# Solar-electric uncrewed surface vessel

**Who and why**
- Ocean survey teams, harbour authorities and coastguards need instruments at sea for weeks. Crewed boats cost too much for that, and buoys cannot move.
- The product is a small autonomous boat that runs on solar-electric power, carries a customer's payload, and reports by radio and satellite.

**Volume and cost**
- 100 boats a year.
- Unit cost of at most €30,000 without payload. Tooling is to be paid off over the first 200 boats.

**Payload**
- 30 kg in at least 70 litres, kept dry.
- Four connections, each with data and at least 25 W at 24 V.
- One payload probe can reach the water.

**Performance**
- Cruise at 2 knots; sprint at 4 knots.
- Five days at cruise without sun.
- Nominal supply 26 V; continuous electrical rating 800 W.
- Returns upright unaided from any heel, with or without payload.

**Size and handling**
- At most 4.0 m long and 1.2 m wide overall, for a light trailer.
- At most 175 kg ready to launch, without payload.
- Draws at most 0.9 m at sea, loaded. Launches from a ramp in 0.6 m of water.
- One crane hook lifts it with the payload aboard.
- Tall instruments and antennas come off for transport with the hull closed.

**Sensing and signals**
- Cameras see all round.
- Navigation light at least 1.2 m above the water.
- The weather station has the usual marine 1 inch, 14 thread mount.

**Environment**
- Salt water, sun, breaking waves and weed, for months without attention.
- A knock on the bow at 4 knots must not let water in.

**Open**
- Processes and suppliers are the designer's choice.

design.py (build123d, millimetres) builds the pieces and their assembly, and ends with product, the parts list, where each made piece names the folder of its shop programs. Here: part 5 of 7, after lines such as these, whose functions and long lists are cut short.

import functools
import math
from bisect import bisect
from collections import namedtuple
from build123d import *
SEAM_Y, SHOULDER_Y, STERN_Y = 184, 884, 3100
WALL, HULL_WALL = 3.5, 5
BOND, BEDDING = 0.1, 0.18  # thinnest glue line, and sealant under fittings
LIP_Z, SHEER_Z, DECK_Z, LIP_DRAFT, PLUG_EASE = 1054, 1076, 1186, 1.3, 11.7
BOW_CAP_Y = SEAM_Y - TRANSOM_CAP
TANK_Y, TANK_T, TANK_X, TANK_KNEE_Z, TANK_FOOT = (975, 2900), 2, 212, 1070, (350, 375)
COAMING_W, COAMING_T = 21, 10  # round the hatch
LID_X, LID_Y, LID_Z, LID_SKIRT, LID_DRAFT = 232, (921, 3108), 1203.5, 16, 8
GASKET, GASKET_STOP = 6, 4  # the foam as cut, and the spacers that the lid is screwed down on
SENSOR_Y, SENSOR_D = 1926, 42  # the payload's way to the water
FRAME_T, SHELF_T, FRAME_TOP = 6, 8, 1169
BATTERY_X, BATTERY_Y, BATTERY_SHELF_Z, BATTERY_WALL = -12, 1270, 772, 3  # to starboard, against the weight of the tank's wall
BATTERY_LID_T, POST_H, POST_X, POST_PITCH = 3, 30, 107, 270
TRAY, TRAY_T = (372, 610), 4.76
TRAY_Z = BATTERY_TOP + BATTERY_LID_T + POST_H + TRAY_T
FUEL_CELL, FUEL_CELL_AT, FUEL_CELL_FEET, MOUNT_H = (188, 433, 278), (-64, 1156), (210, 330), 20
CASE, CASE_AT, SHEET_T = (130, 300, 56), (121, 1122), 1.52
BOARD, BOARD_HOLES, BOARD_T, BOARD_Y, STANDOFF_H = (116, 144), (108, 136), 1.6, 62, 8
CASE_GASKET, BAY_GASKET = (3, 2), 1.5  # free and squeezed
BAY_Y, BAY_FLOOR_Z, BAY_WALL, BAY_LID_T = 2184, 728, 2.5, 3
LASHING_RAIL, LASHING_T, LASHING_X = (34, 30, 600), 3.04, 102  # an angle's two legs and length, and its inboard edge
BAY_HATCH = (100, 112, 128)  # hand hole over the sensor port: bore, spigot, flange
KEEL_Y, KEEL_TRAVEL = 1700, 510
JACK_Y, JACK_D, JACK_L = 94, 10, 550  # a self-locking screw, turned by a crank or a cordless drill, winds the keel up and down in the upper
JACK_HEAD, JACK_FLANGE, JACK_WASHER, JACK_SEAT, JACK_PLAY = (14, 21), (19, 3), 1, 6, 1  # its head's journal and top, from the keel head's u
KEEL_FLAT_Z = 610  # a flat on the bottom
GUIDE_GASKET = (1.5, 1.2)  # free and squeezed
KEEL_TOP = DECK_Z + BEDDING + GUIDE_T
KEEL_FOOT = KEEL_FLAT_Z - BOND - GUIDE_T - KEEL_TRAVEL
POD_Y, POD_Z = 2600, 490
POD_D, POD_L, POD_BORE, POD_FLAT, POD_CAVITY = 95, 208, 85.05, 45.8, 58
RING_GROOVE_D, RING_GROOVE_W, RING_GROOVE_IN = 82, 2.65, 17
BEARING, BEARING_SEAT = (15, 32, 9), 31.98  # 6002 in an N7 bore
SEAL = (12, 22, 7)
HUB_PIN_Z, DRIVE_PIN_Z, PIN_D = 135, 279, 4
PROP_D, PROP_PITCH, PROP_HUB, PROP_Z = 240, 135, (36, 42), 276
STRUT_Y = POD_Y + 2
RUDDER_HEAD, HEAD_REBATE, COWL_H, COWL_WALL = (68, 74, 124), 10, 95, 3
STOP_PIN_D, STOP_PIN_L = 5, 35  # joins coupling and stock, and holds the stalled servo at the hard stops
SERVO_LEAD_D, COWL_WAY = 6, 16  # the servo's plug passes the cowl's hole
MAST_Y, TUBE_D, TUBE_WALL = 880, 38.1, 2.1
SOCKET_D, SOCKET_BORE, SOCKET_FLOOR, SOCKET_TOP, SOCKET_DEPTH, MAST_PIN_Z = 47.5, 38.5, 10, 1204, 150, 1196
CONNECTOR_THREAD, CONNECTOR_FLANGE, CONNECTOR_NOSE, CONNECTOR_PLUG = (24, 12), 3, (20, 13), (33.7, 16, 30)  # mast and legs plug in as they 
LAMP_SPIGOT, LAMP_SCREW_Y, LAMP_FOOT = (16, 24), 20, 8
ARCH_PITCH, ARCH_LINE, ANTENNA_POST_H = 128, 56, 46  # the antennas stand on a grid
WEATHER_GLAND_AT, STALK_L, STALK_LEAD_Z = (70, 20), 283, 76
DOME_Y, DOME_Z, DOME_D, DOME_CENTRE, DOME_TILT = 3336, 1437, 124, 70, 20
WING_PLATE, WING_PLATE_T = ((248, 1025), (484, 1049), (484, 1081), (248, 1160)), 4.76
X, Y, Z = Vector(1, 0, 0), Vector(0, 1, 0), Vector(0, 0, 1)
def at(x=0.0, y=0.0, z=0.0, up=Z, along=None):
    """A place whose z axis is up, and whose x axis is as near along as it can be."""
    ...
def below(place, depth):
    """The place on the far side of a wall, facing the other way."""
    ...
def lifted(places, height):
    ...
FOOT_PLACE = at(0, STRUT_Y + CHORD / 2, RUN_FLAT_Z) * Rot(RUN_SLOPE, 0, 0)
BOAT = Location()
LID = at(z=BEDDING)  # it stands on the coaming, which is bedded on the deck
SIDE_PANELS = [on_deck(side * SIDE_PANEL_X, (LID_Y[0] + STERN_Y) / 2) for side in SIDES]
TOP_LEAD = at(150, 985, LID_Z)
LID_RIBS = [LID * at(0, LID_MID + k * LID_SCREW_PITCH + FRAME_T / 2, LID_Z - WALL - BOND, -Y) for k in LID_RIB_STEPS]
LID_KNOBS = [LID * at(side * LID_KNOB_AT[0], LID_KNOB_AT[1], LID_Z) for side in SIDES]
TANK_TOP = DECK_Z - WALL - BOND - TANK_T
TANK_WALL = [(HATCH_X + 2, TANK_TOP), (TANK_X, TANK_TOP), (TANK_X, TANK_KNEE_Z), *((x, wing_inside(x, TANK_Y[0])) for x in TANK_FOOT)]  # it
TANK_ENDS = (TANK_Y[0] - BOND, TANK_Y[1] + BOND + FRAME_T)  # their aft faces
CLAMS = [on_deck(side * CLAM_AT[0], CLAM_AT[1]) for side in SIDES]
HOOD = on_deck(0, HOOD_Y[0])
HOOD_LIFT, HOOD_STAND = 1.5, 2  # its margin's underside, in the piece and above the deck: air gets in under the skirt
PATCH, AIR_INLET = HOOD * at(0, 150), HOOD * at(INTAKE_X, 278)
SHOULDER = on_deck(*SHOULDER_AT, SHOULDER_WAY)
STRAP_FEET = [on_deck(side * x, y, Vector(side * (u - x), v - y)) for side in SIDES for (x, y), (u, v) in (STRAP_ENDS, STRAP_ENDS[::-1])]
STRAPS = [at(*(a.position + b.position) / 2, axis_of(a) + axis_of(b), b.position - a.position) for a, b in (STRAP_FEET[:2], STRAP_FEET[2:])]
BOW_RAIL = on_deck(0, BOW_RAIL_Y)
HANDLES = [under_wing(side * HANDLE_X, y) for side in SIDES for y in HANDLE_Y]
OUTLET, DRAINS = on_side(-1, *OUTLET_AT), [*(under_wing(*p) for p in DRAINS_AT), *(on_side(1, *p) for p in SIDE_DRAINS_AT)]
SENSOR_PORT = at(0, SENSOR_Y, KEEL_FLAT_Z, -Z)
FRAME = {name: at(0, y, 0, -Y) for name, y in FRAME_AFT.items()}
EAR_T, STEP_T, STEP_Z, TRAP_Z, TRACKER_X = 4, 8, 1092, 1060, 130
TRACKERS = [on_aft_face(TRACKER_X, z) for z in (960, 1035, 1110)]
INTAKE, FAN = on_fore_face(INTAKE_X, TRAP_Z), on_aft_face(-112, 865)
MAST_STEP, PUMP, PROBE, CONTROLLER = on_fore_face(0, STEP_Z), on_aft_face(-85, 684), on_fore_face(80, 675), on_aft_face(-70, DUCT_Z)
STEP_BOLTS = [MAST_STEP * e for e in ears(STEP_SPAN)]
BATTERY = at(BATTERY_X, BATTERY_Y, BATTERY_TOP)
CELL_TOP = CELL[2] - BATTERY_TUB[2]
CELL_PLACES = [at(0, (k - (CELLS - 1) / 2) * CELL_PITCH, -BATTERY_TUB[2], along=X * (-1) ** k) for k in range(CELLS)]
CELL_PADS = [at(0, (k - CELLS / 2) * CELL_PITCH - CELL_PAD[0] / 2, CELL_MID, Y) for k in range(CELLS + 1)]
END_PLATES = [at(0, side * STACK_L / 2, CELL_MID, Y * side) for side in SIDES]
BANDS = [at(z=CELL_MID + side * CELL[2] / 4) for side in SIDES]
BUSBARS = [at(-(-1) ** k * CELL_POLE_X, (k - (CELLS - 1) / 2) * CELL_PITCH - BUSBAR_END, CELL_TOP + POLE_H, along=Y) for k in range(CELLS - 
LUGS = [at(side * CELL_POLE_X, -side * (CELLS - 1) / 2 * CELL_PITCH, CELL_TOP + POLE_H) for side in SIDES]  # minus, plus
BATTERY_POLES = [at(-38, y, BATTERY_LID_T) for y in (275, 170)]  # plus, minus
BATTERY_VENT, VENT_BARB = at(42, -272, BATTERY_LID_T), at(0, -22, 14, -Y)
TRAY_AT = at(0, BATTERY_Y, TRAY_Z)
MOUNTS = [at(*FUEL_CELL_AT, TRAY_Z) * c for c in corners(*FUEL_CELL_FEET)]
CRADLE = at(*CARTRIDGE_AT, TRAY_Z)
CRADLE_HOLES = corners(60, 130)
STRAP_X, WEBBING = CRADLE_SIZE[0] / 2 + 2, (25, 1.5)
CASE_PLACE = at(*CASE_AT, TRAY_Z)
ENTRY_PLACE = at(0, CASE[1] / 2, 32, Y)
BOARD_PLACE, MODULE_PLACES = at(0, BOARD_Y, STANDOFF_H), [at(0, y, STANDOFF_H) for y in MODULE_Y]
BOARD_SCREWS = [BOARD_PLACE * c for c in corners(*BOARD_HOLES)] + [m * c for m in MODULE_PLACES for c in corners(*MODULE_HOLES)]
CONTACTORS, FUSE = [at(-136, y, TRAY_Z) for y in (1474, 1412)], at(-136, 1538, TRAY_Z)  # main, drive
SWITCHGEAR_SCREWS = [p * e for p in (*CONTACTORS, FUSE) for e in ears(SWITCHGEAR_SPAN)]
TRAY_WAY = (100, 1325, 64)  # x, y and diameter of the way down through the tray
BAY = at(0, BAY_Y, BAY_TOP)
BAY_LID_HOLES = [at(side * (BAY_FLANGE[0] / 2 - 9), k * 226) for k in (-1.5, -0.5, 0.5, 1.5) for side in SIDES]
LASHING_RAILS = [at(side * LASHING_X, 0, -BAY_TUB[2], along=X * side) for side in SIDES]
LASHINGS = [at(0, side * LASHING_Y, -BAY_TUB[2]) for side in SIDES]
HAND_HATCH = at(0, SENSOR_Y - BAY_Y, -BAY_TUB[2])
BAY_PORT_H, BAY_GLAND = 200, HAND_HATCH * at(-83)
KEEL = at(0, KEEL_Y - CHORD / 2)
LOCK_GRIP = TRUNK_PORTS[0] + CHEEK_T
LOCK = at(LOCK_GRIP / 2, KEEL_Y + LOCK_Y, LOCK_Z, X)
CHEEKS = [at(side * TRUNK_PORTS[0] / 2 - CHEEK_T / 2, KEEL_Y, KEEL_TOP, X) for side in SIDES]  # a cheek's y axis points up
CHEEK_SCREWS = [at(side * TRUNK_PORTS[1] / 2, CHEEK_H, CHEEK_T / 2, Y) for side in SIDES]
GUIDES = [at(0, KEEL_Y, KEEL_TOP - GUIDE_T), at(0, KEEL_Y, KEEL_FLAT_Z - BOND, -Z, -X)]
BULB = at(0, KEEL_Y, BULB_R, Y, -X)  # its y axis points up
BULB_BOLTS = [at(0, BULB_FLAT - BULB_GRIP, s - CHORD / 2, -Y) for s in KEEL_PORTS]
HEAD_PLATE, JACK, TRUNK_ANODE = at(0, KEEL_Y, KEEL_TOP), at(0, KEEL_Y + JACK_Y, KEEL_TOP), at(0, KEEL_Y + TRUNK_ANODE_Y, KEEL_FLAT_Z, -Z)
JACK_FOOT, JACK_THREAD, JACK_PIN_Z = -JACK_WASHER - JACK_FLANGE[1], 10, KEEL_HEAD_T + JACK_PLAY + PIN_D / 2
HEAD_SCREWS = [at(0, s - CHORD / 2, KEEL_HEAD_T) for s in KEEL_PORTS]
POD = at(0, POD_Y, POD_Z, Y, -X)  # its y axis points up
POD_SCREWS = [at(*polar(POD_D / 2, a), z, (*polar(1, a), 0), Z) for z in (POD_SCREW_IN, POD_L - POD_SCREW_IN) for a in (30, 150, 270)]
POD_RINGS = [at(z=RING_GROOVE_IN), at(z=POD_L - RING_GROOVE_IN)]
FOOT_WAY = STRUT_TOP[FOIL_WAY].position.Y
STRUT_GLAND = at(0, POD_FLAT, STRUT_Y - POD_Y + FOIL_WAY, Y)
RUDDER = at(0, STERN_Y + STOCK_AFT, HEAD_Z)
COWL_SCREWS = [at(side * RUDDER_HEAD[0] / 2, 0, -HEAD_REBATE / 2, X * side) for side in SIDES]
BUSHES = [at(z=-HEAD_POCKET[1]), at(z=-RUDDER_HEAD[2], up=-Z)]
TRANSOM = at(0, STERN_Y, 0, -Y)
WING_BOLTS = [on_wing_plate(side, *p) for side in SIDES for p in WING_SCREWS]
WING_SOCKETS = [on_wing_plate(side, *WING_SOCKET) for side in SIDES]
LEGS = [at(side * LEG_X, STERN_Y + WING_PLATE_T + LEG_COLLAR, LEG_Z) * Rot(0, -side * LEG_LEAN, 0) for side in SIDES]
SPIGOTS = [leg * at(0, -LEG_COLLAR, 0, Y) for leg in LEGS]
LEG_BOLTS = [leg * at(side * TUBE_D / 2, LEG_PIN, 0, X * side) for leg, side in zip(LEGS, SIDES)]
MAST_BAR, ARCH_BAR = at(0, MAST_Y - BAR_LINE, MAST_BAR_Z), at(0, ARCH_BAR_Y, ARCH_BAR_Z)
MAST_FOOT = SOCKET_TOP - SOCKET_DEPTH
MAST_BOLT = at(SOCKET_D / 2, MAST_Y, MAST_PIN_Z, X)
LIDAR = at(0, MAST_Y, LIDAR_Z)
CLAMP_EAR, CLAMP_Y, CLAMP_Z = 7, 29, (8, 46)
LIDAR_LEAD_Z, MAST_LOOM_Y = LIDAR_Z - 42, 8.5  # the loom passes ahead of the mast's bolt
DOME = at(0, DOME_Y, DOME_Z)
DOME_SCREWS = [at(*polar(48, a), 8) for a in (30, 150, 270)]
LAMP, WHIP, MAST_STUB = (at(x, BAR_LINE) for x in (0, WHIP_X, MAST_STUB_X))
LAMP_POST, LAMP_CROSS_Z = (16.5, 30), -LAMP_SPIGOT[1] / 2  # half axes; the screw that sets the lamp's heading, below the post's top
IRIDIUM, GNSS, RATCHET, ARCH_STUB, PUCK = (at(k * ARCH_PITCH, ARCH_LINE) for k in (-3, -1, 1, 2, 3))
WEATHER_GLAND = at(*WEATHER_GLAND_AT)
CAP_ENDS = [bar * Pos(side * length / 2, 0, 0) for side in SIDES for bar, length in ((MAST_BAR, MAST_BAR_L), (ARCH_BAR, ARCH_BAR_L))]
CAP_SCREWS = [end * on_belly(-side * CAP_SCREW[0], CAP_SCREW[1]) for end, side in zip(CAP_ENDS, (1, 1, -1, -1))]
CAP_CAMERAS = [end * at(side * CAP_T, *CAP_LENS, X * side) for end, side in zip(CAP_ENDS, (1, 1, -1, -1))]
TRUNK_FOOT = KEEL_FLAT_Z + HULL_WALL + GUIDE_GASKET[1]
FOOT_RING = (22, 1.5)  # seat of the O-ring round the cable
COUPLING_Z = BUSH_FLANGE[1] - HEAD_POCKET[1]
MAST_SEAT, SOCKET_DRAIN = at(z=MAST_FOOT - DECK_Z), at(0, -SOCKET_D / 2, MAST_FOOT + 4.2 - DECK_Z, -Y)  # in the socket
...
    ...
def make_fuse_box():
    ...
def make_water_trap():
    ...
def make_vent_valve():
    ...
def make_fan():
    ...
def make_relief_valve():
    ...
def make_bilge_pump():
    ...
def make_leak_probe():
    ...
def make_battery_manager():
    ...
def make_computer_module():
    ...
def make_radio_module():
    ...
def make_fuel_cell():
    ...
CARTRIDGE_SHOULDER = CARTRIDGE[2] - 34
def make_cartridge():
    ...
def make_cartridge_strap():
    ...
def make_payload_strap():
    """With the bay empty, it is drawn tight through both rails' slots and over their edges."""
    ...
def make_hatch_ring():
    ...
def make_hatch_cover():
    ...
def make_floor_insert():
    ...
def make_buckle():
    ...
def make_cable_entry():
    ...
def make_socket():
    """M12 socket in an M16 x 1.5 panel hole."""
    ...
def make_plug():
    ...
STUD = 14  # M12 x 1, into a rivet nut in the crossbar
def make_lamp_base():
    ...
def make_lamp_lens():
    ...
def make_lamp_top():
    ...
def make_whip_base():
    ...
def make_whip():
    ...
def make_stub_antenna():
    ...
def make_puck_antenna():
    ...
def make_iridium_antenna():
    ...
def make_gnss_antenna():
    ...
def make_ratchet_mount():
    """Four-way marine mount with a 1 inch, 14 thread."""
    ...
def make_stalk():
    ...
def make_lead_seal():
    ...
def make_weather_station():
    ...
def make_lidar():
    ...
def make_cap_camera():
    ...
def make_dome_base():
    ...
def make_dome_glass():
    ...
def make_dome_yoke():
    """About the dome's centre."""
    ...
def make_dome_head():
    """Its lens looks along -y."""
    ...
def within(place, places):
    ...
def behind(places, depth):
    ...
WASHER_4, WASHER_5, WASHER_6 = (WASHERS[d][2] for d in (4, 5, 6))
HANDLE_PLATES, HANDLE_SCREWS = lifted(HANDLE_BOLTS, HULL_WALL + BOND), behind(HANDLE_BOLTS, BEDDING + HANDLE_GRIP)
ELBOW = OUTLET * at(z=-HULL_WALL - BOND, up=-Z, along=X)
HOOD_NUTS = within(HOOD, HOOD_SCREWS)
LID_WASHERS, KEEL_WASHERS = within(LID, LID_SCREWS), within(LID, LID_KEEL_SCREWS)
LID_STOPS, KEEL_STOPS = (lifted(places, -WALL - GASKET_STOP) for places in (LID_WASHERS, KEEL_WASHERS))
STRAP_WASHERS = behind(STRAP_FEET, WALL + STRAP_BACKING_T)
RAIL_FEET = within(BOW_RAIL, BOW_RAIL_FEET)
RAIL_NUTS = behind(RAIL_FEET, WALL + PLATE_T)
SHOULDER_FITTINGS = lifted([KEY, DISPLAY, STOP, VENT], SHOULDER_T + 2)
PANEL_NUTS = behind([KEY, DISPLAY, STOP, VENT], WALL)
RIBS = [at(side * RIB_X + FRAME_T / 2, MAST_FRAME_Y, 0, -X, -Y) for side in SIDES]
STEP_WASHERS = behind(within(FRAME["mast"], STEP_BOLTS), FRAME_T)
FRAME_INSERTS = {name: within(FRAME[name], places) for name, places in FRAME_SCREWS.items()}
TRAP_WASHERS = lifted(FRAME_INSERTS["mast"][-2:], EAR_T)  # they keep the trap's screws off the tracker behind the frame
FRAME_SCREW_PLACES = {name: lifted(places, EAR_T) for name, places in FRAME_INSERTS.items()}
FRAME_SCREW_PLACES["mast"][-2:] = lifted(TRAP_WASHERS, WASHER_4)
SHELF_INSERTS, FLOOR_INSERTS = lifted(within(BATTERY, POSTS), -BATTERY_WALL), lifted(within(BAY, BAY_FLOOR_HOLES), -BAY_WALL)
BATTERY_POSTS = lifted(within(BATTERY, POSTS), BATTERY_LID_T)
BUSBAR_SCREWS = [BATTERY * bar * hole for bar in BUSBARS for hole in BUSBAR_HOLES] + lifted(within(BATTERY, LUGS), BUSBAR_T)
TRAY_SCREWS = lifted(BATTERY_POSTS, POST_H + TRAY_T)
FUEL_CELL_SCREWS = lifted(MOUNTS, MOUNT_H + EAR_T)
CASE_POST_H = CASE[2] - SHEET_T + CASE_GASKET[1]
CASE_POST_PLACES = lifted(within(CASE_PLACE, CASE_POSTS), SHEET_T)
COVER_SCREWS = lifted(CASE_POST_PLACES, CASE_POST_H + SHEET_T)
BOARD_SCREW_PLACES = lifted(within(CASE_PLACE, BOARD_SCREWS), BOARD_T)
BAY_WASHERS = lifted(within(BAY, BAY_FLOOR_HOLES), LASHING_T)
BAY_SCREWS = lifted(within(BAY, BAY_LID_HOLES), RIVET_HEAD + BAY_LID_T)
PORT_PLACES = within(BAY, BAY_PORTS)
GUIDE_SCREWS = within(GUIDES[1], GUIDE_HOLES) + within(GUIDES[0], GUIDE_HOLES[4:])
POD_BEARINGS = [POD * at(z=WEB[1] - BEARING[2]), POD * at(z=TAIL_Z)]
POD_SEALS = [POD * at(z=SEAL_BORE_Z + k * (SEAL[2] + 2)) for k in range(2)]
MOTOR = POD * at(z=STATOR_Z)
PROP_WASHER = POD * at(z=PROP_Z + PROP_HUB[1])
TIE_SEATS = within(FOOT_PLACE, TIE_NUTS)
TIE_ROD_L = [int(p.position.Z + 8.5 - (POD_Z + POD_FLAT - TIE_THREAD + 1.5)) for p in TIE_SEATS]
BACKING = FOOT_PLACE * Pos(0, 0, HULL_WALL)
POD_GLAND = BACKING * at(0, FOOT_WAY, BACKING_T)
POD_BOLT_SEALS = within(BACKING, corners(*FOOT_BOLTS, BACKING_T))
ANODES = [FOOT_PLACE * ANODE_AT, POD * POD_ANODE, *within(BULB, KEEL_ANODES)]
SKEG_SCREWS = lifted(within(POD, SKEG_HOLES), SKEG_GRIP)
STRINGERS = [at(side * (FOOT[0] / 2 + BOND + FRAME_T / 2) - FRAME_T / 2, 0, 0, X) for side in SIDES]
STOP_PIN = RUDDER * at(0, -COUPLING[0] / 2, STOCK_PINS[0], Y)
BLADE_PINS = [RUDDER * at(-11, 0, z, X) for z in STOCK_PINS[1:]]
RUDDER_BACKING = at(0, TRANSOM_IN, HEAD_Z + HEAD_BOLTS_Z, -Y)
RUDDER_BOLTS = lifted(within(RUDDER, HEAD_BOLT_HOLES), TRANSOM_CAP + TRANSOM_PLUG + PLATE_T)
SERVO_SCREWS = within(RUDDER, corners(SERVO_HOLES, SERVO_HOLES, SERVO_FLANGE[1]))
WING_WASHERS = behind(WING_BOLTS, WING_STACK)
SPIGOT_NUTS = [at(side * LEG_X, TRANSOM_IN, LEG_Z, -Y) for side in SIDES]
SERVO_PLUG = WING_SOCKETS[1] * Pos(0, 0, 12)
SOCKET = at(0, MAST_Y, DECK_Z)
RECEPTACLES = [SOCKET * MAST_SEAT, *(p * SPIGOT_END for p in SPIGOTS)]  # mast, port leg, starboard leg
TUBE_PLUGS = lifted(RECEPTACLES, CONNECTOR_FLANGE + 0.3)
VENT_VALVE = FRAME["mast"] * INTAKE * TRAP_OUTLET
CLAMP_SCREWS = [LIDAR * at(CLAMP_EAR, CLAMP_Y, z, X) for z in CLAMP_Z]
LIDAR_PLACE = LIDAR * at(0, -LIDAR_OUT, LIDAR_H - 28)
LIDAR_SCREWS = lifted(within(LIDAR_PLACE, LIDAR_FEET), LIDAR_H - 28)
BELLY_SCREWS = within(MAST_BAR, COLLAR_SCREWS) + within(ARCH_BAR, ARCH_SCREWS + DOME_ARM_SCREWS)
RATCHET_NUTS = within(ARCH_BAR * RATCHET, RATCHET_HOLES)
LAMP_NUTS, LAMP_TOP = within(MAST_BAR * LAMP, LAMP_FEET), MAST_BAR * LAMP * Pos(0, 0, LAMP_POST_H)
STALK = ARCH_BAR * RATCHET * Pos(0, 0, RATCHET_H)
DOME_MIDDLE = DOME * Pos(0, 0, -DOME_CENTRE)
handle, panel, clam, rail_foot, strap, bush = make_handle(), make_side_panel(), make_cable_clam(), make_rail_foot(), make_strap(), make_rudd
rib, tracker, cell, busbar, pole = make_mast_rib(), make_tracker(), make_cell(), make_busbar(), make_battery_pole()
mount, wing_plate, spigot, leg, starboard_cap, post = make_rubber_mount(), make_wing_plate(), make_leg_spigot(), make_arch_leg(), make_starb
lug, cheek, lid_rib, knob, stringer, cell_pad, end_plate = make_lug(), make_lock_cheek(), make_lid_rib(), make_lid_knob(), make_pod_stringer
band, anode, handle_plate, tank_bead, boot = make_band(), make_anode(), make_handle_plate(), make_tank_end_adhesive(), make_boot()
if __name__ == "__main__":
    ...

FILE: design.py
    lashing_rail, payload_strap, floor_insert = make_lashing_rail(), make_payload_strap(), make_floor_insert()
    assembly = Compound(children=[
        BOAT * make_hull(),  # Hull-1
        BOAT * make_deck(),  # Deck-1
        BOAT * make_sheer_adhesive(),  # Sheer adhesive-1
        BOAT * make_bow_cap(),  # Bow cap-1
        at(0, BOW_CAP_Y, 0, Y, -X) * make_stem_plate(),  # Stem plate-1
        TRANSOM * make_transom(),  # Transom-1
        FRAME["mast"] * make_mast_frame(),  # Mast frame-1
        *[p * rib for p in RIBS],  # Mast rib
        FRAME["fore"] * make_fore_trunk_frame(),  # Fore trunk frame-1
        FRAME["aft"] * make_aft_trunk_frame(),  # Aft trunk frame-1
        FRAME["bay"] * make_bay_frame(),  # Bay frame-1
        *[p * stringer for p in STRINGERS],  # Pod stringer
        at(TANK_WALL[0][0], TANK_Y[0], TANK_TOP) * make_tank_wall(),  # Tank wall-1
        at(0, TANK_ENDS[0], 0, -Y) * make_fore_tank_end(),  # Fore tank end-1
        at(0, TANK_ENDS[1], 0, -Y) * make_aft_tank_end(),  # Aft tank end-1
        *[at(0, y, 0, -Y) * tank_bead for y in TANK_ENDS],  # Tank end adhesive
        at(z=BATTERY_SHELF_Z - SHELF_T) * make_battery_shelf(),  # Battery shelf-1
        at(z=BAY_FLOOR_Z - SHELF_T) * make_bay_floor(),  # Bay floor-1
        BOAT * make_shelf_adhesive(),  # Shelf adhesive-1
        BOAT * make_floor_adhesive(),  # Floor adhesive-1
        *[p * make_sleeve(6, 7, -SHELF_T, 0) for p in SHELF_INSERTS],  # Shelf insert
        *[p * floor_insert for p in FLOOR_INSERTS],  # Floor insert
        at(z=DECK_Z + BEDDING) * make_coaming(),  # Coaming-1
        *[p * make_sleeve(6, 7, -8, 0) for p in LID_STOPS],  # Coaming insert
        at(z=DECK_Z + BEDDING + COAMING_T) * make_lid_gasket(),  # Lid gasket-1
        *[p * make_sleeve(6.2, 10, 0, GASKET_STOP) for p in LID_STOPS],  # Lid stop
        at(z=KEEL_TOP) * make_trunk_gasket(),  # Trunk gasket-1
        *[p * make_sleeve(4.2, 7, 0, GASKET_STOP) for p in KEEL_STOPS],  # Trunk stop
        LID * make_lid(),  # Lid-1
        *[p * lid_rib for p in LID_RIBS],  # Lid rib
        *[p * knob for p in LID_KNOBS],  # Lid knob
        below(LID * TOP_LEAD, WALL) * make_lid_connector(),  # Lid connector-1
        *[p * make_washer(6) for p in LID_WASHERS],  # Lid washer
        *[p * make_button_screw(6, 16) for p in lifted(LID_WASHERS, WASHER_6)],  # Lid screw
        *[p * make_washer(4) for p in KEEL_WASHERS],  # Trunk washer
        *[p * make_button_screw(4, 16) for p in lifted(KEEL_WASHERS, WASHER_4)],  # Trunk screw
        LID * at(z=LID_Z) * make_top_panel(),  # Top solar panel-1
        *[p * panel for p in SIDE_PANELS],  # Side solar panel
        *[p * clam for p in CLAMS],  # Cable clam
        PATCH * make_patch_antenna(),  # Satellite antenna-1
        AIR_INLET * make_air_inlet(),  # Air inlet-1
        below(AIR_INLET, WALL) * make_thin_nut(24),  # Inlet nut-1
        HOOD * at(z=HOOD_STAND - HOOD_LIFT) * make_hood(),  # Antenna hood-1
        *[p * make_rivet_nut(closed=True) for p in HOOD_NUTS],  # Hood rivet nut
        *[p * make_washer(5) for p in lifted(HOOD_NUTS, RIVET_HEAD)],  # Hood spacer
        *[p * make_button_screw(5, 20) for p in lifted(HOOD_NUTS, HOOD_STAND + WALL)],  # Hood screw
        SHOULDER * make_shoulder_panel(),  # Shoulder panel-1
        SHOULDER_FITTINGS[0] * make_key_switch(),  # Key switch-1
        SHOULDER_FITTINGS[1] * make_display(),  # Status display-1
        SHOULDER_FITTINGS[2] * make_button(),  # Stop button-1
        SHOULDER_FITTINGS[3] * make_button(),  # Pressure vent-1
        PANEL_NUTS[0] * make_panel_nut(19),  # Key nut-1
        *[p * make_panel_nut(12) for p in (*PANEL_NUTS[1:], below(BATTERY * BATTERY_VENT, BATTERY_LID_T))],  # Panel nut
        *[p * make_strap_end() for p in STRAP_FEET],  # Strap end
        *[p * strap for p in STRAPS],  # Carrying strap
        STRAPS[0] * make_port_strap_backing(),  # Port strap backing-1
        STRAPS[1] * make_starboard_strap_backing(),  # Starboard strap backing-1
        *[p * make_button_screw(5, 30) for p in lifted(STRAP_FEET, STRAP_END_H)],  # Strap screw
        *[p * make_sleeve(5.3, 15, 0, WASHER_5) for p in STRAP_WASHERS],  # Strap washer
        *[p * make_lock_nut(5) for p in lifted(STRAP_WASHERS, WASHER_5)],  # Strap nut
        BOW_RAIL * at(z=RAIL_FOOT[1]) * make_bow_rail(),  # Bow rail-1
        *[p * rail_foot for p in RAIL_FEET],  # Rail foot
        below(BOW_RAIL, WALL) * make_rail_backing(),  # Rail backing-1
        *[p * make_lock_nut(8) for p in RAIL_NUTS],  # Rail nut
        *[p * handle for p in lifted(HANDLES, BEDDING)],  # Handle
        *[p * handle_plate for p in HANDLE_PLATES],  # Handle plate
        *[p * make_cap_screw(6, 25) for p in HANDLE_SCREWS],  # Handle screw
        OUTLET * make_clamshell(),  # Bilge outlet-1
        ELBOW * make_outlet_elbow(),  # Outlet elbow-1
        *[p * make_drain() for p in DRAINS],  # Exhaust outlet
        *[p * make_thin_nut(12) for p in behind(DRAINS, HULL_WALL)],  # Exhaust nut
        SENSOR_PORT * make_sensor_port(),  # Sensor port-1
        below(SENSOR_PORT, HULL_WALL) * hexagon(55, 10, SENSOR_D),  # Sensor port nut-1

        FRAME["mast"] * MAST_STEP * make_mast_step(),  # Mast step-1
        *[p * make_cap_screw(4, 20) for p in lifted(within(FRAME["mast"], STEP_BOLTS), STEP_T)],  # Step bolt
        *[p * make_washer(4) for p in STEP_WASHERS],  # Step washer
        *[p * make_lock_nut(4) for p in lifted(STEP_WASHERS, WASHER_4)],  # Step nut
        *[p * tracker for p in within(FRAME["mast"], TRACKERS)],  # Solar tracker
        FRAME["mast"] * INTAKE * make_water_trap(),  # Water trap-1
        VENT_VALVE * make_vent_valve(),  # Vent valve-1
        FRAME["fore"] * FAN * make_fan(),  # Fan-1
        FRAME["fore"] * PUMP * make_bilge_pump(),  # Bilge pump-1
        FRAME["aft"] * PROBE * make_leak_probe(),  # Leak probe-1
        FRAME["bay"] * CONTROLLER * make_motor_controller(),  # Motor controller-1
        *[p * make_sleeve(4, 5, -FRAME_T, 0) for places in FRAME_INSERTS.values() for p in places],  # Frame insert
        *[p * make_washer(4) for p in TRAP_WASHERS],  # Trap washer
        *[p * make_button_screw(4, 10) for places in FRAME_SCREW_PLACES.values() for p in places],  # Frame screw
        BATTERY * make_battery_case(),  # Battery case-1
        *[p * cell for p in within(BATTERY, CELL_PLACES)],  # Cell
        *[p * cell_pad for p in within(BATTERY, CELL_PADS)],  # Cell pad
        *[p * end_plate for p in within(BATTERY, END_PLATES)],  # End plate
        *[p * band for p in within(BATTERY, BANDS)],  # Cell band
        *[p * busbar for p in within(BATTERY, BUSBARS)],  # Busbar
        *[p * lug for p in within(BATTERY, LUGS)],  # Cable lug
        *[p * make_button_screw(6, 10) for p in BUSBAR_SCREWS],  # Busbar screw
        BATTERY * at(0, 40, CELL_TOP) * make_battery_manager(),  # Battery manager-1
        BATTERY * make_battery_lid(),  # Battery lid-1
        *[p * pole for p in within(BATTERY, BATTERY_POLES)],  # Battery pole
        BATTERY * BATTERY_VENT * make_relief_valve(),  # Relief valve-1

        *[p * make_post(6, 10, POST_H, 14) for p in BATTERY_POSTS],  # Tray post
        TRAY_AT * make_tray(),  # Equipment tray-1
        *[p * make_countersunk_screw(6, 16) for p in TRAY_SCREWS],  # Tray screw
        *[p * mount for p in MOUNTS],  # Rubber mount
        *[p * make_lock_nut(6) for p in behind(MOUNTS, TRAY_T)],  # Mount nut
        at(*TRAY_WAY[:2], TRAY_Z) * make_grommet(TRAY_WAY[2], TRAY_WAY[2] - 6, TRAY_T),  # Tray grommet-1
        at(*FUEL_CELL_AT, TRAY_Z + MOUNT_H) * make_fuel_cell(),  # Fuel cell-1
        *[p * make_button_screw(6, 10) for p in FUEL_CELL_SCREWS],  # Fuel cell screw
        CRADLE * make_cradle(),  # Cartridge cradle-1
        CRADLE * at(z=SHEET_T) * make_cartridge(),  # Methanol cartridge-1
        CRADLE * make_cartridge_strap(),  # Cartridge strap-1
        CRADLE * at(z=SHEET_T + CARTRIDGE_SHOULDER + WEBBING[1]) * make_buckle(),  # Strap buckle-1
        *[p * make_contactor() for p in CONTACTORS],  # Contactor
        FUSE * make_fuse_box(),  # Fuse box-1
        *[p * make_button_screw(4, 10) for p in lifted(SWITCHGEAR_SCREWS, EAR_T)],  # Gear screw
        *[p * make_button_screw(4, 6) for p in lifted(within(CRADLE, CRADLE_HOLES), SHEET_T)],  # Cradle screw
        CASE_PLACE * make_computer_case(),  # Computer case-1
        CASE_PLACE * ENTRY_PLACE * make_cable_entry(),  # Cable entry-1
        *[p * make_sleeve(3, 4.2, 0, STANDOFF_H) for p in lifted(within(CASE_PLACE, BOARD_SCREWS), -STANDOFF_H)],  # Board standoff
        CASE_PLACE * BOARD_PLACE * make_power_board(),  # Power board-1
        CASE_PLACE * MODULE_PLACES[0] * make_computer_module(),  # Computer module-1
        CASE_PLACE * MODULE_PLACES[1] * make_radio_module(),  # Radio module-1
        *[p * make_button_screw(3, 6) for p in BOARD_SCREW_PLACES],  # Board screw
        *[p * make_post(4, 7, CASE_POST_H, 8) for p in CASE_POST_PLACES],  # Case post
        CASE_PLACE * at(z=CASE[2] + CASE_GASKET[1], up=-Z) * make_case_gasket(),  # Case gasket-1
        CASE_PLACE * at(z=CASE[2] + CASE_GASKET[1] + SHEET_T, up=-Z) * make_computer_cover(),  # Computer cover-1
        *[p * make_button_screw(4, 10) for p in COVER_SCREWS],  # Cover screw
        BAY * make_payload_bay(),  # Payload bay-1
        *[p * make_socket() for p in PORT_PLACES],  # Payload port
        *[p * make_thin_nut(16) for p in behind([*PORT_PLACES, BAY * BAY_GLAND], BAY_WALL)],  # Port nut
        BAY * BAY_GLAND * make_gland(16, 15),  # Bay gland-1
        BAY * make_bay_gasket(),  # Bay gasket-1
        *[p * make_rivet_nut() for p in within(BAY, BAY_LID_HOLES)],  # Bay rivet nut
        BAY * HAND_HATCH * make_hatch_ring(),  # Hatch ring-1
        BAY * HAND_HATCH * make_hatch_cover(),  # Hatch cover-1
        *[p * lashing_rail for p in within(BAY, LASHING_RAILS)],  # Lashing rail
        *[p * payload_strap for p in within(BAY, LASHINGS)],  # Payload strap
        *[p * make_buckle() for p in lifted(within(BAY, LASHINGS), LASHING_RAIL[1] + WEBBING[1])],  # Payload buckle
        *[p * make_washer(6) for p in BAY_WASHERS],  # Bay washer
        *[p * make_button_screw(6, 16) for p in lifted(BAY_WASHERS, WASHER_6)],  # Bay floor screw
        BAY * at(z=RIVET_HEAD) * make_bay_lid(),  # Bay lid-1
        *[p * make_button_screw(5, 16) for p in BAY_SCREWS],  # Bay lid screw

        at(0, KEEL_Y, TRUNK_FOOT) * make_keel_trunk(),  # Keel trunk-1
        at(0, KEEL_Y, TRUNK_FOOT) * make_trunk_flange(),  # Trunk flange-1
        at(0, KEEL_Y, KEEL_FLAT_Z + HULL_WALL) * make_flange_gasket(),  # Flange gasket-1
        GUIDES[0] * at(z=-GUIDE_GASKET[1]) * make_guide_gasket(),  # Guide gasket-1
        GUIDES[0] * make_keel_guide(),  # Keel guide-1
        GUIDES[1] * make_lower_keel_guide(),  # Lower keel guide-1
        *[p * make_sleeve(4, 5, -6, 0) for p in KEEL_STOPS],  # Guide insert
        *[p * make_countersunk_screw(6, 30) for p in GUIDE_SCREWS],  # Guide screw
        *[p * cheek for p in CHEEKS],  # Lock cheek
        *[p * s * make_countersunk_screw(6, 35) for p in CHEEKS for s in CHEEK_SCREWS],  # Cheek screw
        KEEL * at(z=KEEL_FOOT) * make_keel_fin(),  # Keel fin-1
        BULB * make_ballast_bulb(),  # Ballast bulb-1
        *[p * make_cap_screw(8, 70) for p in within(BULB, BULB_BOLTS)],  # Bulb bolt
        HEAD_PLATE * make_keel_head(),  # Keel head-1
        HEAD_PLATE * at(z=1) * make_lifting_loop(),  # Lifting loop-1
        *[p * make_countersunk_screw(8, 35) for p in within(HEAD_PLATE, HEAD_SCREWS)],  # Keel head screw
        JACK * at(z=JACK_FOOT + JACK_THREAD - 2) * make_rod(JACK_D, JACK_L),  # Keel screw-1
        JACK * make_keel_screw_head(),  # Keel screw head-1
        JACK * make_sleeve(JACK_HEAD[0] + 0.2, JACK_FLANGE[0], -JACK_WASHER, 0),  # Thrust washer-1
        JACK * at(-12, 0, JACK_PIN_Z, X) * make_spring_pin(PIN_D, 24),  # Crank pin-1
        LOCK * make_lock_pin(),  # Keel lock pin-1
        below(LOCK, LOCK_GRIP) * make_flange_nut(),  # Lock nut-1

        POD * make_pod_housing(),  # Pod housing-1
        POD * make_pod_nose(),  # Pod nose-1
        POD * make_pod_tail(),  # Pod tail-1
        *[p * make_o_ring(RING_GROOVE_D, 2) for p in within(POD, POD_RINGS)],  # Pod O-ring
        *[p * make_countersunk_screw(4, 16) for p in within(POD, POD_SCREWS)],  # Pod screw
        MOTOR * make_stator(),  # Motor stator-1
        MOTOR * make_windings(),  # Motor windings-1
        MOTOR * make_hall_board(),  # Motor Hall board-1
        MOTOR * make_rotor(),  # Motor rotor-1
        POD * make_rotor_hub(),  # Rotor hub-1
        POD * make_propeller_shaft(),  # Propeller shaft-1
        POD * at(-12, 0, HUB_PIN_Z, X) * make_spring_pin(PIN_D, 24),  # Hub pin-1
        POD * at(-13, 0, DRIVE_PIN_Z, X) * make_pin(PIN_D, 26),  # Drive pin-1
        *[p * make_sleeve(BEARING[0], 20.5, 0, BEARING[2]) for p in POD_BEARINGS],  # Bearing inner ring
        *[p * make_sleeve(20.6, BEARING[1], 0, BEARING[2]) for p in POD_BEARINGS],  # Bearing outer ring
        *[p * make_shaft_seal(*SEAL) for p in POD_SEALS],  # Shaft seal
        POD * at(z=PROP_Z) * make_propeller(),  # Propeller-1
        PROP_WASHER * make_washer(10),  # Propeller washer-1
        PROP_WASHER * at(z=WASHERS[10][2]) * make_lock_nut(10),  # Propeller nut-1
        POD * STRUT_GLAND * make_penetrator(),  # Cable penetrator-1
        at(0, STRUT_Y, POD_Z + POD_FLAT) * make_pod_strut(),  # Pod strut-1
        TIE_SEATS[0] * at(z=8.5) * make_rod(6, TIE_ROD_L[0]),  # Fore tie rod-1
        TIE_SEATS[1] * at(z=8.5) * make_rod(6, TIE_ROD_L[1]),  # Aft tie rod-1
        FOOT_PLACE * make_pod_foot(),  # Pod foot-1
        *[p * make_lock_nut(6) for p in TIE_SEATS],  # Tie nut
        FOOT_PLACE * at(0, FOOT_WAY, 1 - FOOT_RING[1]) * make_o_ring(FOOT_RING[0] - 4, 2),  # Foot O-ring-1
        POD * make_skeg(),  # Skeg-1
        *[p * make_skeg_sleeve() for p in SKEG_SCREWS],  # Skeg sleeve
        *[p * make_cap_screw(6, 20) for p in SKEG_SCREWS],  # Skeg screw
        *[p * anode for p in (*ANODES, TRUNK_ANODE)],  # Anode
        *[p * make_button_screw(6, 12) for p in lifted(ANODES, 6)],  # Anode screw
        TRUNK_ANODE * at(z=6) * make_button_screw(6, 20),  # Trunk anode screw-1
        BACKING * make_pod_backing(),  # Pod backing-1
        POD_GLAND * make_gland(20, 9),  # Pod gland-1
        *[p * make_sleeve(8.7, 14, 0, 1) for p in POD_BOLT_SEALS],  # Bolt seal
        *[p * make_cap_screw(8, 25) for p in lifted(POD_BOLT_SEALS, 1)],  # Pod bolt

        RUDDER * make_rudder_head(),  # Rudder head-1
        *[p * bush for p in within(RUDDER, BUSHES)],  # Rudder bush
        RUDDER * make_rudder_stock(),  # Rudder stock-1
        RUDDER * at(z=COUPLING_Z) * make_rudder_coupling(),  # Rudder coupling-1
        STOP_PIN * make_pin(STOP_PIN_D, STOP_PIN_L),  # Stop pin-1
        RUDDER * make_rudder_blade(),  # Rudder blade-1
        *[p * make_pin(PIN_D, 22) for p in BLADE_PINS],  # Blade pin
        RUDDER * make_servo_case(),  # Servo case-1
        RUDDER * make_servo_output(),  # Servo output-1
        *[p * make_cap_screw(4, 16) for p in SERVO_SCREWS],  # Servo screw
        RUDDER * make_rudder_cowl(),  # Rudder cowl-1
        RUDDER * at(z=COWL_H) * make_grommet(COWL_WAY, SERVO_LEAD_D, COWL_WALL),  # Servo grommet-1
        at(0, MAST_Y - TUBE_D / 2, LIDAR_LEAD_Z, -Y) * make_grommet(12, 3, 3),  # Grommet-1
        *[p * make_button_screw(4, 12) for p in within(RUDDER, COWL_SCREWS)],  # Cowl screw
        RUDDER_BACKING * make_rudder_backing(),  # Rudder backing-1
        *[p * make_cap_screw(6, 30) for p in RUDDER_BOLTS],  # Rudder bolt

        SOCKET * make_mast_socket(),  # Mast socket-1
        SOCKET * SOCKET_DRAIN * make_hose_barb(),  # Socket drain-1
        *[p * make_tube_receptacle() for p in RECEPTACLES],  # Tube receptacle
        *[p * make_tube_plug() for p in TUBE_PLUGS],  # Tube plug
        *[p * boot for p in (at(0, MAST_Y, SOCKET_TOP), *SPIGOTS)],  # Tube boot
        at(0, MAST_Y, MAST_FOOT) * make_mast_tube(),  # Mast tube-1
        MAST_BOLT * make_cap_screw(6, 55),  # Mast bolt-1
        below(MAST_BOLT, SOCKET_D) * make_lock_nut(6),  # Mast nut-1
        MAST_BAR * make_mast_collar(),  # Mast collar-1
        MAST_BAR * make_mast_crossbar(),  # Mast crossbar-1
        *[p * make_sleeve(12, 16, -16, 0) for p in within(MAST_BAR, MAST_STUDS) + within(ARCH_BAR, ARCH_STUDS)],  # Stud rivet nut
        *[p * make_port_cap() for p in CAP_ENDS[:2]],  # Port cap
        *[p * starboard_cap for p in CAP_ENDS[2:]],  # Starboard cap
        *[p * make_tapping_screw(2.9, 9.5) for p in CAP_SCREWS],  # Cap screw
        *[p * make_cap_camera() for p in CAP_CAMERAS],  # Side camera
        *[p * make_cap_screw(4, 25) for p in BELLY_SCREWS],  # Collar screw
        MAST_BAR * LAMP * make_lamp_post(),  # Lamp post-1
        *[p * make_sleeve(4, 6, -10, 0) for p in LAMP_NUTS],  # Lamp rivet nut
        *[p * make_cap_screw(4, 20) for p in lifted(LAMP_NUTS, LAMP_FOOT)],  # Lamp post screw
        LAMP_TOP * make_lamp_base(),  # Lamp base-1
        LAMP_TOP * make_lamp_lens(),  # Lamp lens-1
        LAMP_TOP * make_lamp_top(),  # Lamp top-1
        LAMP_TOP * at(LAMP_POST[0], 0, LAMP_CROSS_Z, X) * make_button_screw(4, 16),  # Lamp screw-1
        MAST_BAR * WHIP * make_whip_base(),  # Whip base-1
        MAST_BAR * WHIP * make_whip(),  # Whip-1
        *[p * make_stub_antenna() for p in (MAST_BAR * MAST_STUB, ARCH_BAR * ARCH_STUB)],  # Cellular antenna
        LIDAR * make_lidar_bracket(),  # Lidar bracket-1
        *[p * make_cap_screw(4, 20) for p in CLAMP_SCREWS],  # Clamp screw
        *[p * make_lock_nut(4) for p in behind(CLAMP_SCREWS, 2 * CLAMP_EAR)],  # Clamp nut
        LIDAR_PLACE * make_lidar(),  # Lidar-1
        *[p * make_button_screw(3, 16) for p in LIDAR_SCREWS],  # Lidar screw

        at(0, STERN_Y + WING_PLATE_T, 0, -Y) * wing_plate,  # Wing plate-1
        at(0, STERN_Y, 0, Y, -X) * wing_plate,  # Wing plate-2
        *[p * make_button_screw(6, 25) for p in WING_BOLTS],  # Wing bolt
        *[p * make_washer(6) for p in WING_WASHERS],  # Wing washer
        *[p * make_lock_nut(6) for p in lifted(WING_WASHERS, WASHER_6)],  # Wing bolt nut
        *[p * make_socket() for p in WING_SOCKETS],  # Stern socket
        SERVO_PLUG * make_plug(),  # Servo plug-1
        *[p * spigot for p in SPIGOTS],  # Leg spigot
        *[p * make_thin_nut(24) for p in SPIGOT_NUTS],  # Spigot nut
        *[p * LEG_GLAND * make_gland(16, 8) for p in SPIGOTS],  # Leg gland
        *[p * leg for p in LEGS],  # Arch leg
        *[p * make_button_screw(6, 45) for p in LEG_BOLTS],  # Leg bolt
        *[p * make_lock_nut(6) for p in behind(LEG_BOLTS, TUBE_D)],  # Leg nut
        ARCH_BAR * make_port_leg_head(),  # Port leg head-1
        ARCH_BAR * make_starboard_leg_head(),  # Starboard leg head-1
        ARCH_BAR * make_arch_crossbar(),  # Arch crossbar-1
        *[p * post for p in within(ARCH_BAR, (IRIDIUM, GNSS))],  # Antenna post
        ARCH_BAR * IRIDIUM * at(z=ANTENNA_POST_H) * make_iridium_antenna(),  # Iridium antenna-1
        ARCH_BAR * GNSS * at(z=ANTENNA_POST_H) * make_gnss_antenna(),  # GNSS antenna-1
        ARCH_BAR * PUCK * make_puck_antenna(),  # Wi-Fi antenna-1
        ARCH_BAR * WEATHER_GLAND * make_lead_seal(),  # Lead seal-1
        ARCH_BAR * RATCHET * make_ratchet_mount(),  # Ratchet mount-1
        *[p * make_sleeve(4, 6, -10, 0) for p in RATCHET_NUTS],  # Ratchet rivet nut
        *[p * make_button_screw(4, 16) for p in lifted(RATCHET_NUTS, 7)],  # Ratchet screw
        STALK * make_stalk(),  # Weather stalk-1
        STALK * at(z=STALK_L) * make_weather_station(),  # Weather station-1
        ARCH_BAR * make_dome_bracket(),  # Dome bracket-1
        DOME * make_dome_base(),  # Camera base-1
        DOME_MIDDLE * make_dome_glass(),  # Camera dome-1
        DOME_MIDDLE * make_dome_yoke(),  # Camera yoke-1
        DOME_MIDDLE * Rot(DOME_TILT, 0, 0) * make_dome_head(),  # Camera head-1
        *[p * make_cap_screw(4, 16) for p in within(DOME, DOME_SCREWS)],  # Dome screw
    ])

    def made(name, material, finish):
        return name, {"folder": name.lower().replace(" ", "_"), "material": material, "finish": finish}

    def standard(name, size, finish="stainless steel"):
        return name, {"bought": size, "finish": finish}

    def unit(name, what, material, finish, grams, *threads, **more):
        return name, {"bought": what, "material": material, "finish": finish, "grams": grams, **({"threads": list(threads)} if threads else {}), **more}

    def thread(male, d, pitch, place, length):
        """A thread that runs from a place down its axis."""
        return {"male": male, "d": d, "pitch": pitch, "from": list(place.position), "to": list((place * Pos(0, 0, -length)).position)}

    def stud(post=0.0):
        return thread(True, 12, 1, at(z=-post), STUD)

    YELLOW, BLACK, ANODISED, STEEL, WHITE, GREY = "#f0cf1c paint", "#1c1d20 plastic", "#1c1d20 anodised", "stainless steel", "#f2f2f0 plastic", "#c9cbc8 plastic"
    DYED = YELLOW.replace("paint", "plastic")
    ALUMINIUM, EXTRUSION, SHEET, STAINLESS, ACETAL = "aluminium 6061-T6", "aluminium 6063-T6", "aluminium 5052-H32", "stainless steel 316", "acetal (POM)"
    MOTOR_NAME = "frameless torque motor 85 x 36, bore 51, 24 V 700 W, 3.7 N m at 28 A, Hall sensors"
    SERVO_NAME = "waterproof brushless servo 24 V 30 W, steel spur gears 300:1, absolute magnetic encoder, 14 N m"
    CAMERA_NAME, LAMP_NAME = "pan-tilt dome camera, HD, IP67, 12 V 8 W, geared stepper motors, slip ring", "tricolour navigation lamp, LED, 12 V 2 W"
    ADHESIVE_NAME, HATCH_NAME = "gap-filling polyurethane structural adhesive, as cured", "screw-in inspection hatch, 100 mm clear, with O-ring"
    SENSOR_NAME = "through-hull sensor housing M42 x 2 with flap valve, blanking plug and nut"
    LASHING_NAME, PANEL_THREAD = "25 mm lashing strap with cam buckle", thread(True, 12, 1, at(), 20)
    PAYLOAD_STRAP_NAME = "25 mm lashing strap with cam buckle, 1.5 m, 2.5 kN"
    WHIP_NAME, STRAP_NAME, OUTLET_NAME = "VHF whip antenna 0.9 m for AIS, with base", "kayak carrying handle, webbing with rubber grip", "clamshell skin fitting with elbow for 19 mm hose"

    pieces = dict([
        *(made(name, "ASA", YELLOW) for name in ("Hull", "Deck", "Lid", "Antenna hood", "Transom", "Stem plate")),
        made("Bow cap", "foam", DYED),
        *(made(name, "ASA", GREY) for name in ("Coaming", "Lid rib", "Tank wall", "Fore tank end", "Aft tank end", "Pod stringer", "Mast frame", "Mast rib", "Fore trunk frame", "Aft trunk frame", "Bay frame",
                                               "Battery shelf", "Bay floor", "Payload bay", "Bay lid")),
        *(made(name, "PC-ABS V0", "#e8641c plastic") for name in ("Battery case", "Battery lid")),
        *(made(name, "foam", "black rubber") for name in ("Lid gasket", "Trunk gasket", "Bay gasket", "Case gasket", "Cell pad")),
        *(made(name, "rubber", "black rubber") for name in ("Guide gasket", "Flange gasket")),
        *(made(name, "PA12", BLACK) for name in ("Cable clam", "Shoulder panel", "Mast step", "Propeller", "Rudder blade", "Rudder cowl", "Mast collar", "Port cap", "Starboard cap", "Lamp post",
                                                 "Lidar bracket", "Port leg head", "Starboard leg head", "Antenna post", "Dome bracket", "Lid knob", "Skeg", "Port strap backing", "Starboard strap backing")),
        *(made(name, ALUMINIUM, "aluminium") for name in ("Rotor hub", "Pod backing", "End plate")),
        *(made(name, ALUMINIUM, ANODISED) for name in ("Pod housing", "Pod tail", "Pod foot", "Lock cheek", "Mast socket", "Mast tube", "Wing plate", "Leg spigot", "Arch leg", "Trunk flange")),
        *(made(name, EXTRUSION, ANODISED) for name in ("Keel trunk", "Keel fin", "Pod strut")),
        *(made(name, EXTRUSION, YELLOW) for name in ("Mast crossbar", "Arch crossbar")),
        *(made(name, SHEET, "aluminium") for name in ("Equipment tray", "Cartridge cradle", "Computer case", "Computer cover", "Lashing rail")),
        *(made(name, STAINLESS, STEEL) for name in ("Bow rail", "Rail foot", "Rail backing", "Keel head", "Lifting loop", "Keel lock pin", "Propeller shaft", "Rudder stock", "Rudder coupling", "Rudder backing",
                                                    "Handle plate", "Keel screw head")),
        *(made(name, ACETAL, BLACK) for name in ("Keel guide", "Lower keel guide", "Pod nose", "Rudder head")),
        made("Rudder bush", ACETAL, WHITE), made("Ballast bulb", "mild steel S235", "#1e1f22 paint"), made("Busbar", "copper", "tin"), made("Power board", "FR4", "green"),

        standard("Lid washer", "ISO7089 M6"), standard("Lid screw", "ISO7380 M6x16"), standard("Coaming insert", "INSERT M6x8", "brass"),
        standard("Trunk washer", "ISO7089 M4"), standard("Trunk screw", "ISO7380 M4x16"), standard("Guide insert", "INSERT M4x6", "brass"),
        standard("Hood spacer", "NYLON M5", WHITE), standard("Hood screw", "ISO7380 M5x20"), standard("Inlet nut", "ISO4035 M24x1.5"),
        standard("Frame insert", "INSERT M4x6", "brass"), standard("Frame screw", "ISO7380 M4x10"), standard("Trap washer", "ISO7089 M4"), standard("Cap screw", "TAPPING 2.9x9.5"),
        standard("Step bolt", "ISO4762 M4x20"), standard("Step washer", "ISO7089 M4"), standard("Step nut", "ISO10511 M4"), standard("Mount nut", "ISO7040 M6"), standard("Cradle screw", "ISO7380 M4x6"),
        standard("Strap screw", "ISO7380 M5x30"), standard("Strap nut", "ISO7040 M5"), standard("Rail nut", "ISO7040 M8"),
        standard("Shelf insert", "INSERT M6x8", "brass"), standard("Handle screw", "ISO4762 M6x25"), standard("Keel screw", f"ROD M{JACK_D}x{JACK_L}"), standard("Skeg screw", "ISO4762 M6x20"),
        standard("Exhaust nut", "ISO4035 M12x1.5"), standard("Busbar screw", "ISO7380 M6x10"), standard("Tray screw", "ISO10642 M6x16"), standard("Fuel cell screw", "ISO7380 M6x10"),
        standard("Gear screw", "ISO7380 M4x10"), standard("Board standoff", "STANDOFF M3x8"), standard("Board screw", "ISO7380 M3x6"), standard("Cover screw", "ISO7380 M4x10"),
        standard("Port nut", "ISO4035 M16x1.5"), standard("Bay washer", "ISO7089 M6"), standard("Bay floor screw", "ISO7380 M6x16"), standard("Bay lid screw", "ISO7380 M5x16"),
        standard("Guide screw", "ISO10642 M6x30"), standard("Bulb bolt", "ISO4762 M8x70"), standard("Keel head screw", "ISO10642 M8x35"), standard("Cheek screw", "ISO10642 M6x35"),
        standard("Pod O-ring", "ORING 82x2", "black rubber"), standard("Foot O-ring", "ORING 18x2", "black rubber"),
        standard("Pod screw", "ISO10642 M4x16"), standard("Drive pin", "ISO2338 4x26"), standard("Bearing inner ring", "BEARING 6002"), standard("Bearing outer ring", "BEARING 6002"),
        standard("Propeller washer", "ISO7089 M10"), standard("Propeller nut", "ISO7040 M10"), standard("Fore tie rod", f"ROD M6x{TIE_ROD_L[0]}"), standard("Aft tie rod", f"ROD M6x{TIE_ROD_L[1]}"), standard("Tie nut", "ISO7040 M6"),
        standard("Anode screw", "ISO7380 M6x12"), standard("Trunk anode screw", "ISO7380 M6x20"), standard("Pod bolt", "ISO4762 M8x25"),

        standard("Stop pin", f"ISO2338 {STOP_PIN_D}x{STOP_PIN_L}"), standard("Blade pin", "ISO2338 4x22"), standard("Servo screw", "ISO4762 M4x16"), standard("Cowl screw", "ISO7380 M4x12"), standard("Rudder bolt", "ISO4762 M6x30"),
        standard("Mast bolt", "ISO4762 M6x55"), standard("Mast nut", "ISO7040 M6"), standard("Collar screw", "ISO4762 M4x25"), standard("Clamp screw", "ISO4762 M4x20"), standard("Clamp nut", "ISO10511 M4"),
        standard("Lidar screw", "ISO7380 M3x16"), standard("Wing bolt", "ISO7380 M6x25"), standard("Wing washer", "ISO7089 M6"), standard("Wing bolt nut", "ISO7040 M6"),
        standard("Spigot nut", "ISO4035 M24x1.5"), standard("Leg bolt", "ISO7380 M6x45"), standard("Leg nut", "ISO7040 M6"), standard("Ratchet screw", "ISO7380 M4x16"),
        standard("Dome screw", "ISO4762 M4x16"), standard("Lamp post screw", "ISO4762 M4x20"), standard("Lamp screw", "ISO7380 M4x16"),

        unit("Top solar panel", "flexible solar laminate 2106 x 400, 30 V 179 W", "PET", "#1b2440 plastic", 2000),
        unit("Side solar panel", "flexible solar laminate 2166 x 256, 20 V 118 W", "PET", "#1b2440 plastic", 1350),
        unit("Satellite antenna", "low-profile satellite data antenna 12 V 10 W", "ASA", WHITE, 180),
        unit("Key switch", "sealed key switch 19 mm, 30 V 2 A", "stainless steel", STEEL, 40, thread(True, 19, 1, at(), 20)),
        unit("Key nut", "panel nut M19 x 1", "stainless steel", STEEL, 3, thread(False, 19, 1, at(z=3), 3)), unit("Panel nut", "panel nut M12 x 1", "brass", "nickel", 2, thread(False, 12, 1, at(z=3), 3)),
        unit("Status display", "sealed status display 5 V 0.5 W", "glass", "#11182c plastic", 45, PANEL_THREAD),
        unit("Stop button", "sealed latching stop button 12 mm, 30 V 2 A", "PA6", "#c8401c plastic", 10, PANEL_THREAD),
        unit("Pressure vent", "membrane pressure vent 12 mm", "PA6", BLACK, 5, PANEL_THREAD),
        unit("Relief valve", "one-way pressure relief valve M12 x 1, with barb for 8 mm bore hose", "PA6", BLACK, 10, thread(True, 12, 1, at(), 12)),
        unit("Sensor port", SENSOR_NAME, "PA6", BLACK, 85, thread(True, SENSOR_D, 2, at(), 50)), unit("Sensor port nut", SENSOR_NAME, "PA6", BLACK, 14, thread(False, SENSOR_D, 2, at(z=10), 10)),
        unit("Lid connector", "sealed solar junction with keyed two-pole plug, 60 V 15 A", "PA6", BLACK, 20),
        unit("Fan", "fan 92 x 25 with guard, IP68, 24 V 2 W", "PBT-GF30", BLACK, 95),
        unit("Cell band", "stainless band 16 x 0.5 in a shrink sleeve, with its crimped buckle", "stainless steel", STEEL, 95, flexible=True),
        unit("Handle", "polyamide bridge handle, 164 mm centres, counterbored for M6 socket screws", "PA6", BLACK, 120),
        *(unit(f"{name} adhesive", ADHESIVE_NAME, "rubber", finish, grams) for name, finish, grams in (("Sheer", DYED, 835), ("Shelf", GREY, 50), ("Floor", GREY, 100), ("Tank end", GREY, 5))),
        unit("Strap washer", "large washer ISO7093 M5, 15 x 1, stainless", "stainless steel", STEEL, 1.2),
        unit("Floor insert", "flanged brass heat-set insert M6 x 8, flange 12", "brass", "brass", 1.5, thread(False, 6, 1, at(), SHELF_T + 1)),
        unit("Hatch ring", HATCH_NAME, "ABS", WHITE, 45, thread(False, BAY_HATCH[0], 3, at(z=3), 15)), unit("Hatch cover", HATCH_NAME, "ABS", WHITE, 50, thread(True, BAY_HATCH[0], 3, at(z=3), 13)),
        unit("Payload strap", PAYLOAD_STRAP_NAME, "webbing", "black fabric", 35, flexible=True), unit("Payload buckle", PAYLOAD_STRAP_NAME, "zinc", "zinc", 45),
        unit("Skeg sleeve", "flanged compression limiter M6, 6.4 x 8 x 11, flange 11, stainless", "stainless steel", STEEL, 2),
        unit("Thrust washer", "polymer thrust washer 14 x 19 x 1", "PTFE", WHITE, 0.3),
        unit("Strap end", STRAP_NAME, "PA6", BLACK, 10), unit("Carrying strap", STRAP_NAME, "rubber", "black rubber", 45),
        unit("Bilge outlet", OUTLET_NAME, "PA6", BLACK, 35, thread(True, 24, 1.5, at(), 20)), unit("Outlet elbow", OUTLET_NAME, "PA6", BLACK, 30, thread(False, 24, 1.5, at(up=-Z), 18)),
        unit("Air inlet", "skin fitting M24 x 1.5 for 19 mm hose", "PA6", BLACK, 14, thread(True, 24, 1.5, at(), 20)),
        unit("Lid stop", "round spacer M6 x 4, bore 6.2, outside 10, nylon", "PA6", WHITE, 0.2), unit("Trunk stop", "round spacer M4 x 4, bore 4.2, outside 7, nylon", "PA6", WHITE, 0.1),
        unit("Grommet", "slit rubber grommet for a 12 mm hole, 12 x 3, 3 mm panel", "rubber", "black rubber", 1.2, flexible=True),
        unit("Servo grommet", "slit rubber grommet for a 16 mm hole, 16 x 6, 3 mm panel", "rubber", "black rubber", 1.8, flexible=True),
        unit("Tray grommet", "push-in rubber grommet for a 64 mm hole, 64 x 58, 5 mm panel", "rubber", "black rubber", 8, flexible=True),
        unit("Tube receptacle", "keyed blind-mate bulkhead receptacle M24 x 1.5, 20 pins and 2 coax, potted tails, IP68 mated and open, 30 V 2 A", "PA6", BLACK, 24, thread(True, CONNECTOR_THREAD[0], 1.5, at(), CONNECTOR_THREAD[1])),
        unit("Tube plug", "keyed blind-mate cable plug with floating insert, 20 pins and 2 coax, potted, IP68, 30 V 2 A", "PA6", BLACK, 22),
        unit("Tube boot", "V-ring seal for a 38 mm tube, EPDM", "rubber", "black rubber", 4, flexible=True),
        unit("Socket drain", "hose barb M8 x 1 for 8 mm bore hose", "PA6", BLACK, 1, thread(True, 8, 1, at(), 4.3)),
        unit("Leg gland", "cable gland M16 x 1.5 with a slit insert for four 3 mm cables with plugs, nylon, IP68", "PA6", BLACK, 7, thread(True, 16, 1.5, at(), 8)),
        unit("Bay gland", "cable gland M16 x 1.5 with long thread and blanking plug, nylon, IP68", "PA6", BLACK, 8, thread(True, 16, 1.5, at(), 15)),
        unit("Pod gland", "cable gland M20 x 1.5 for one round cable of 10 to 14 mm, with its O-ring, nylon, IP68 to 5 bar", "PA6", BLACK, 11, thread(True, 20, 1.5, at(), 9)),
        unit("Bolt seal", "bonded seal M8, 8.7 x 14 x 1, nitrile in stainless", "stainless steel", STEEL, 0.6),
        *(unit(name, "slotted spring pin ISO 8752 4 x 24, stainless", "stainless steel", STEEL, 1.5) for name in ("Hub pin", "Crank pin")),
        unit("Exhaust outlet", "skin fitting M12 x 1.5 with duckbill non-return valve, for 8 mm bore hose", "PA6", BLACK, 4, thread(True, 12, 1.5, at(), 16)),
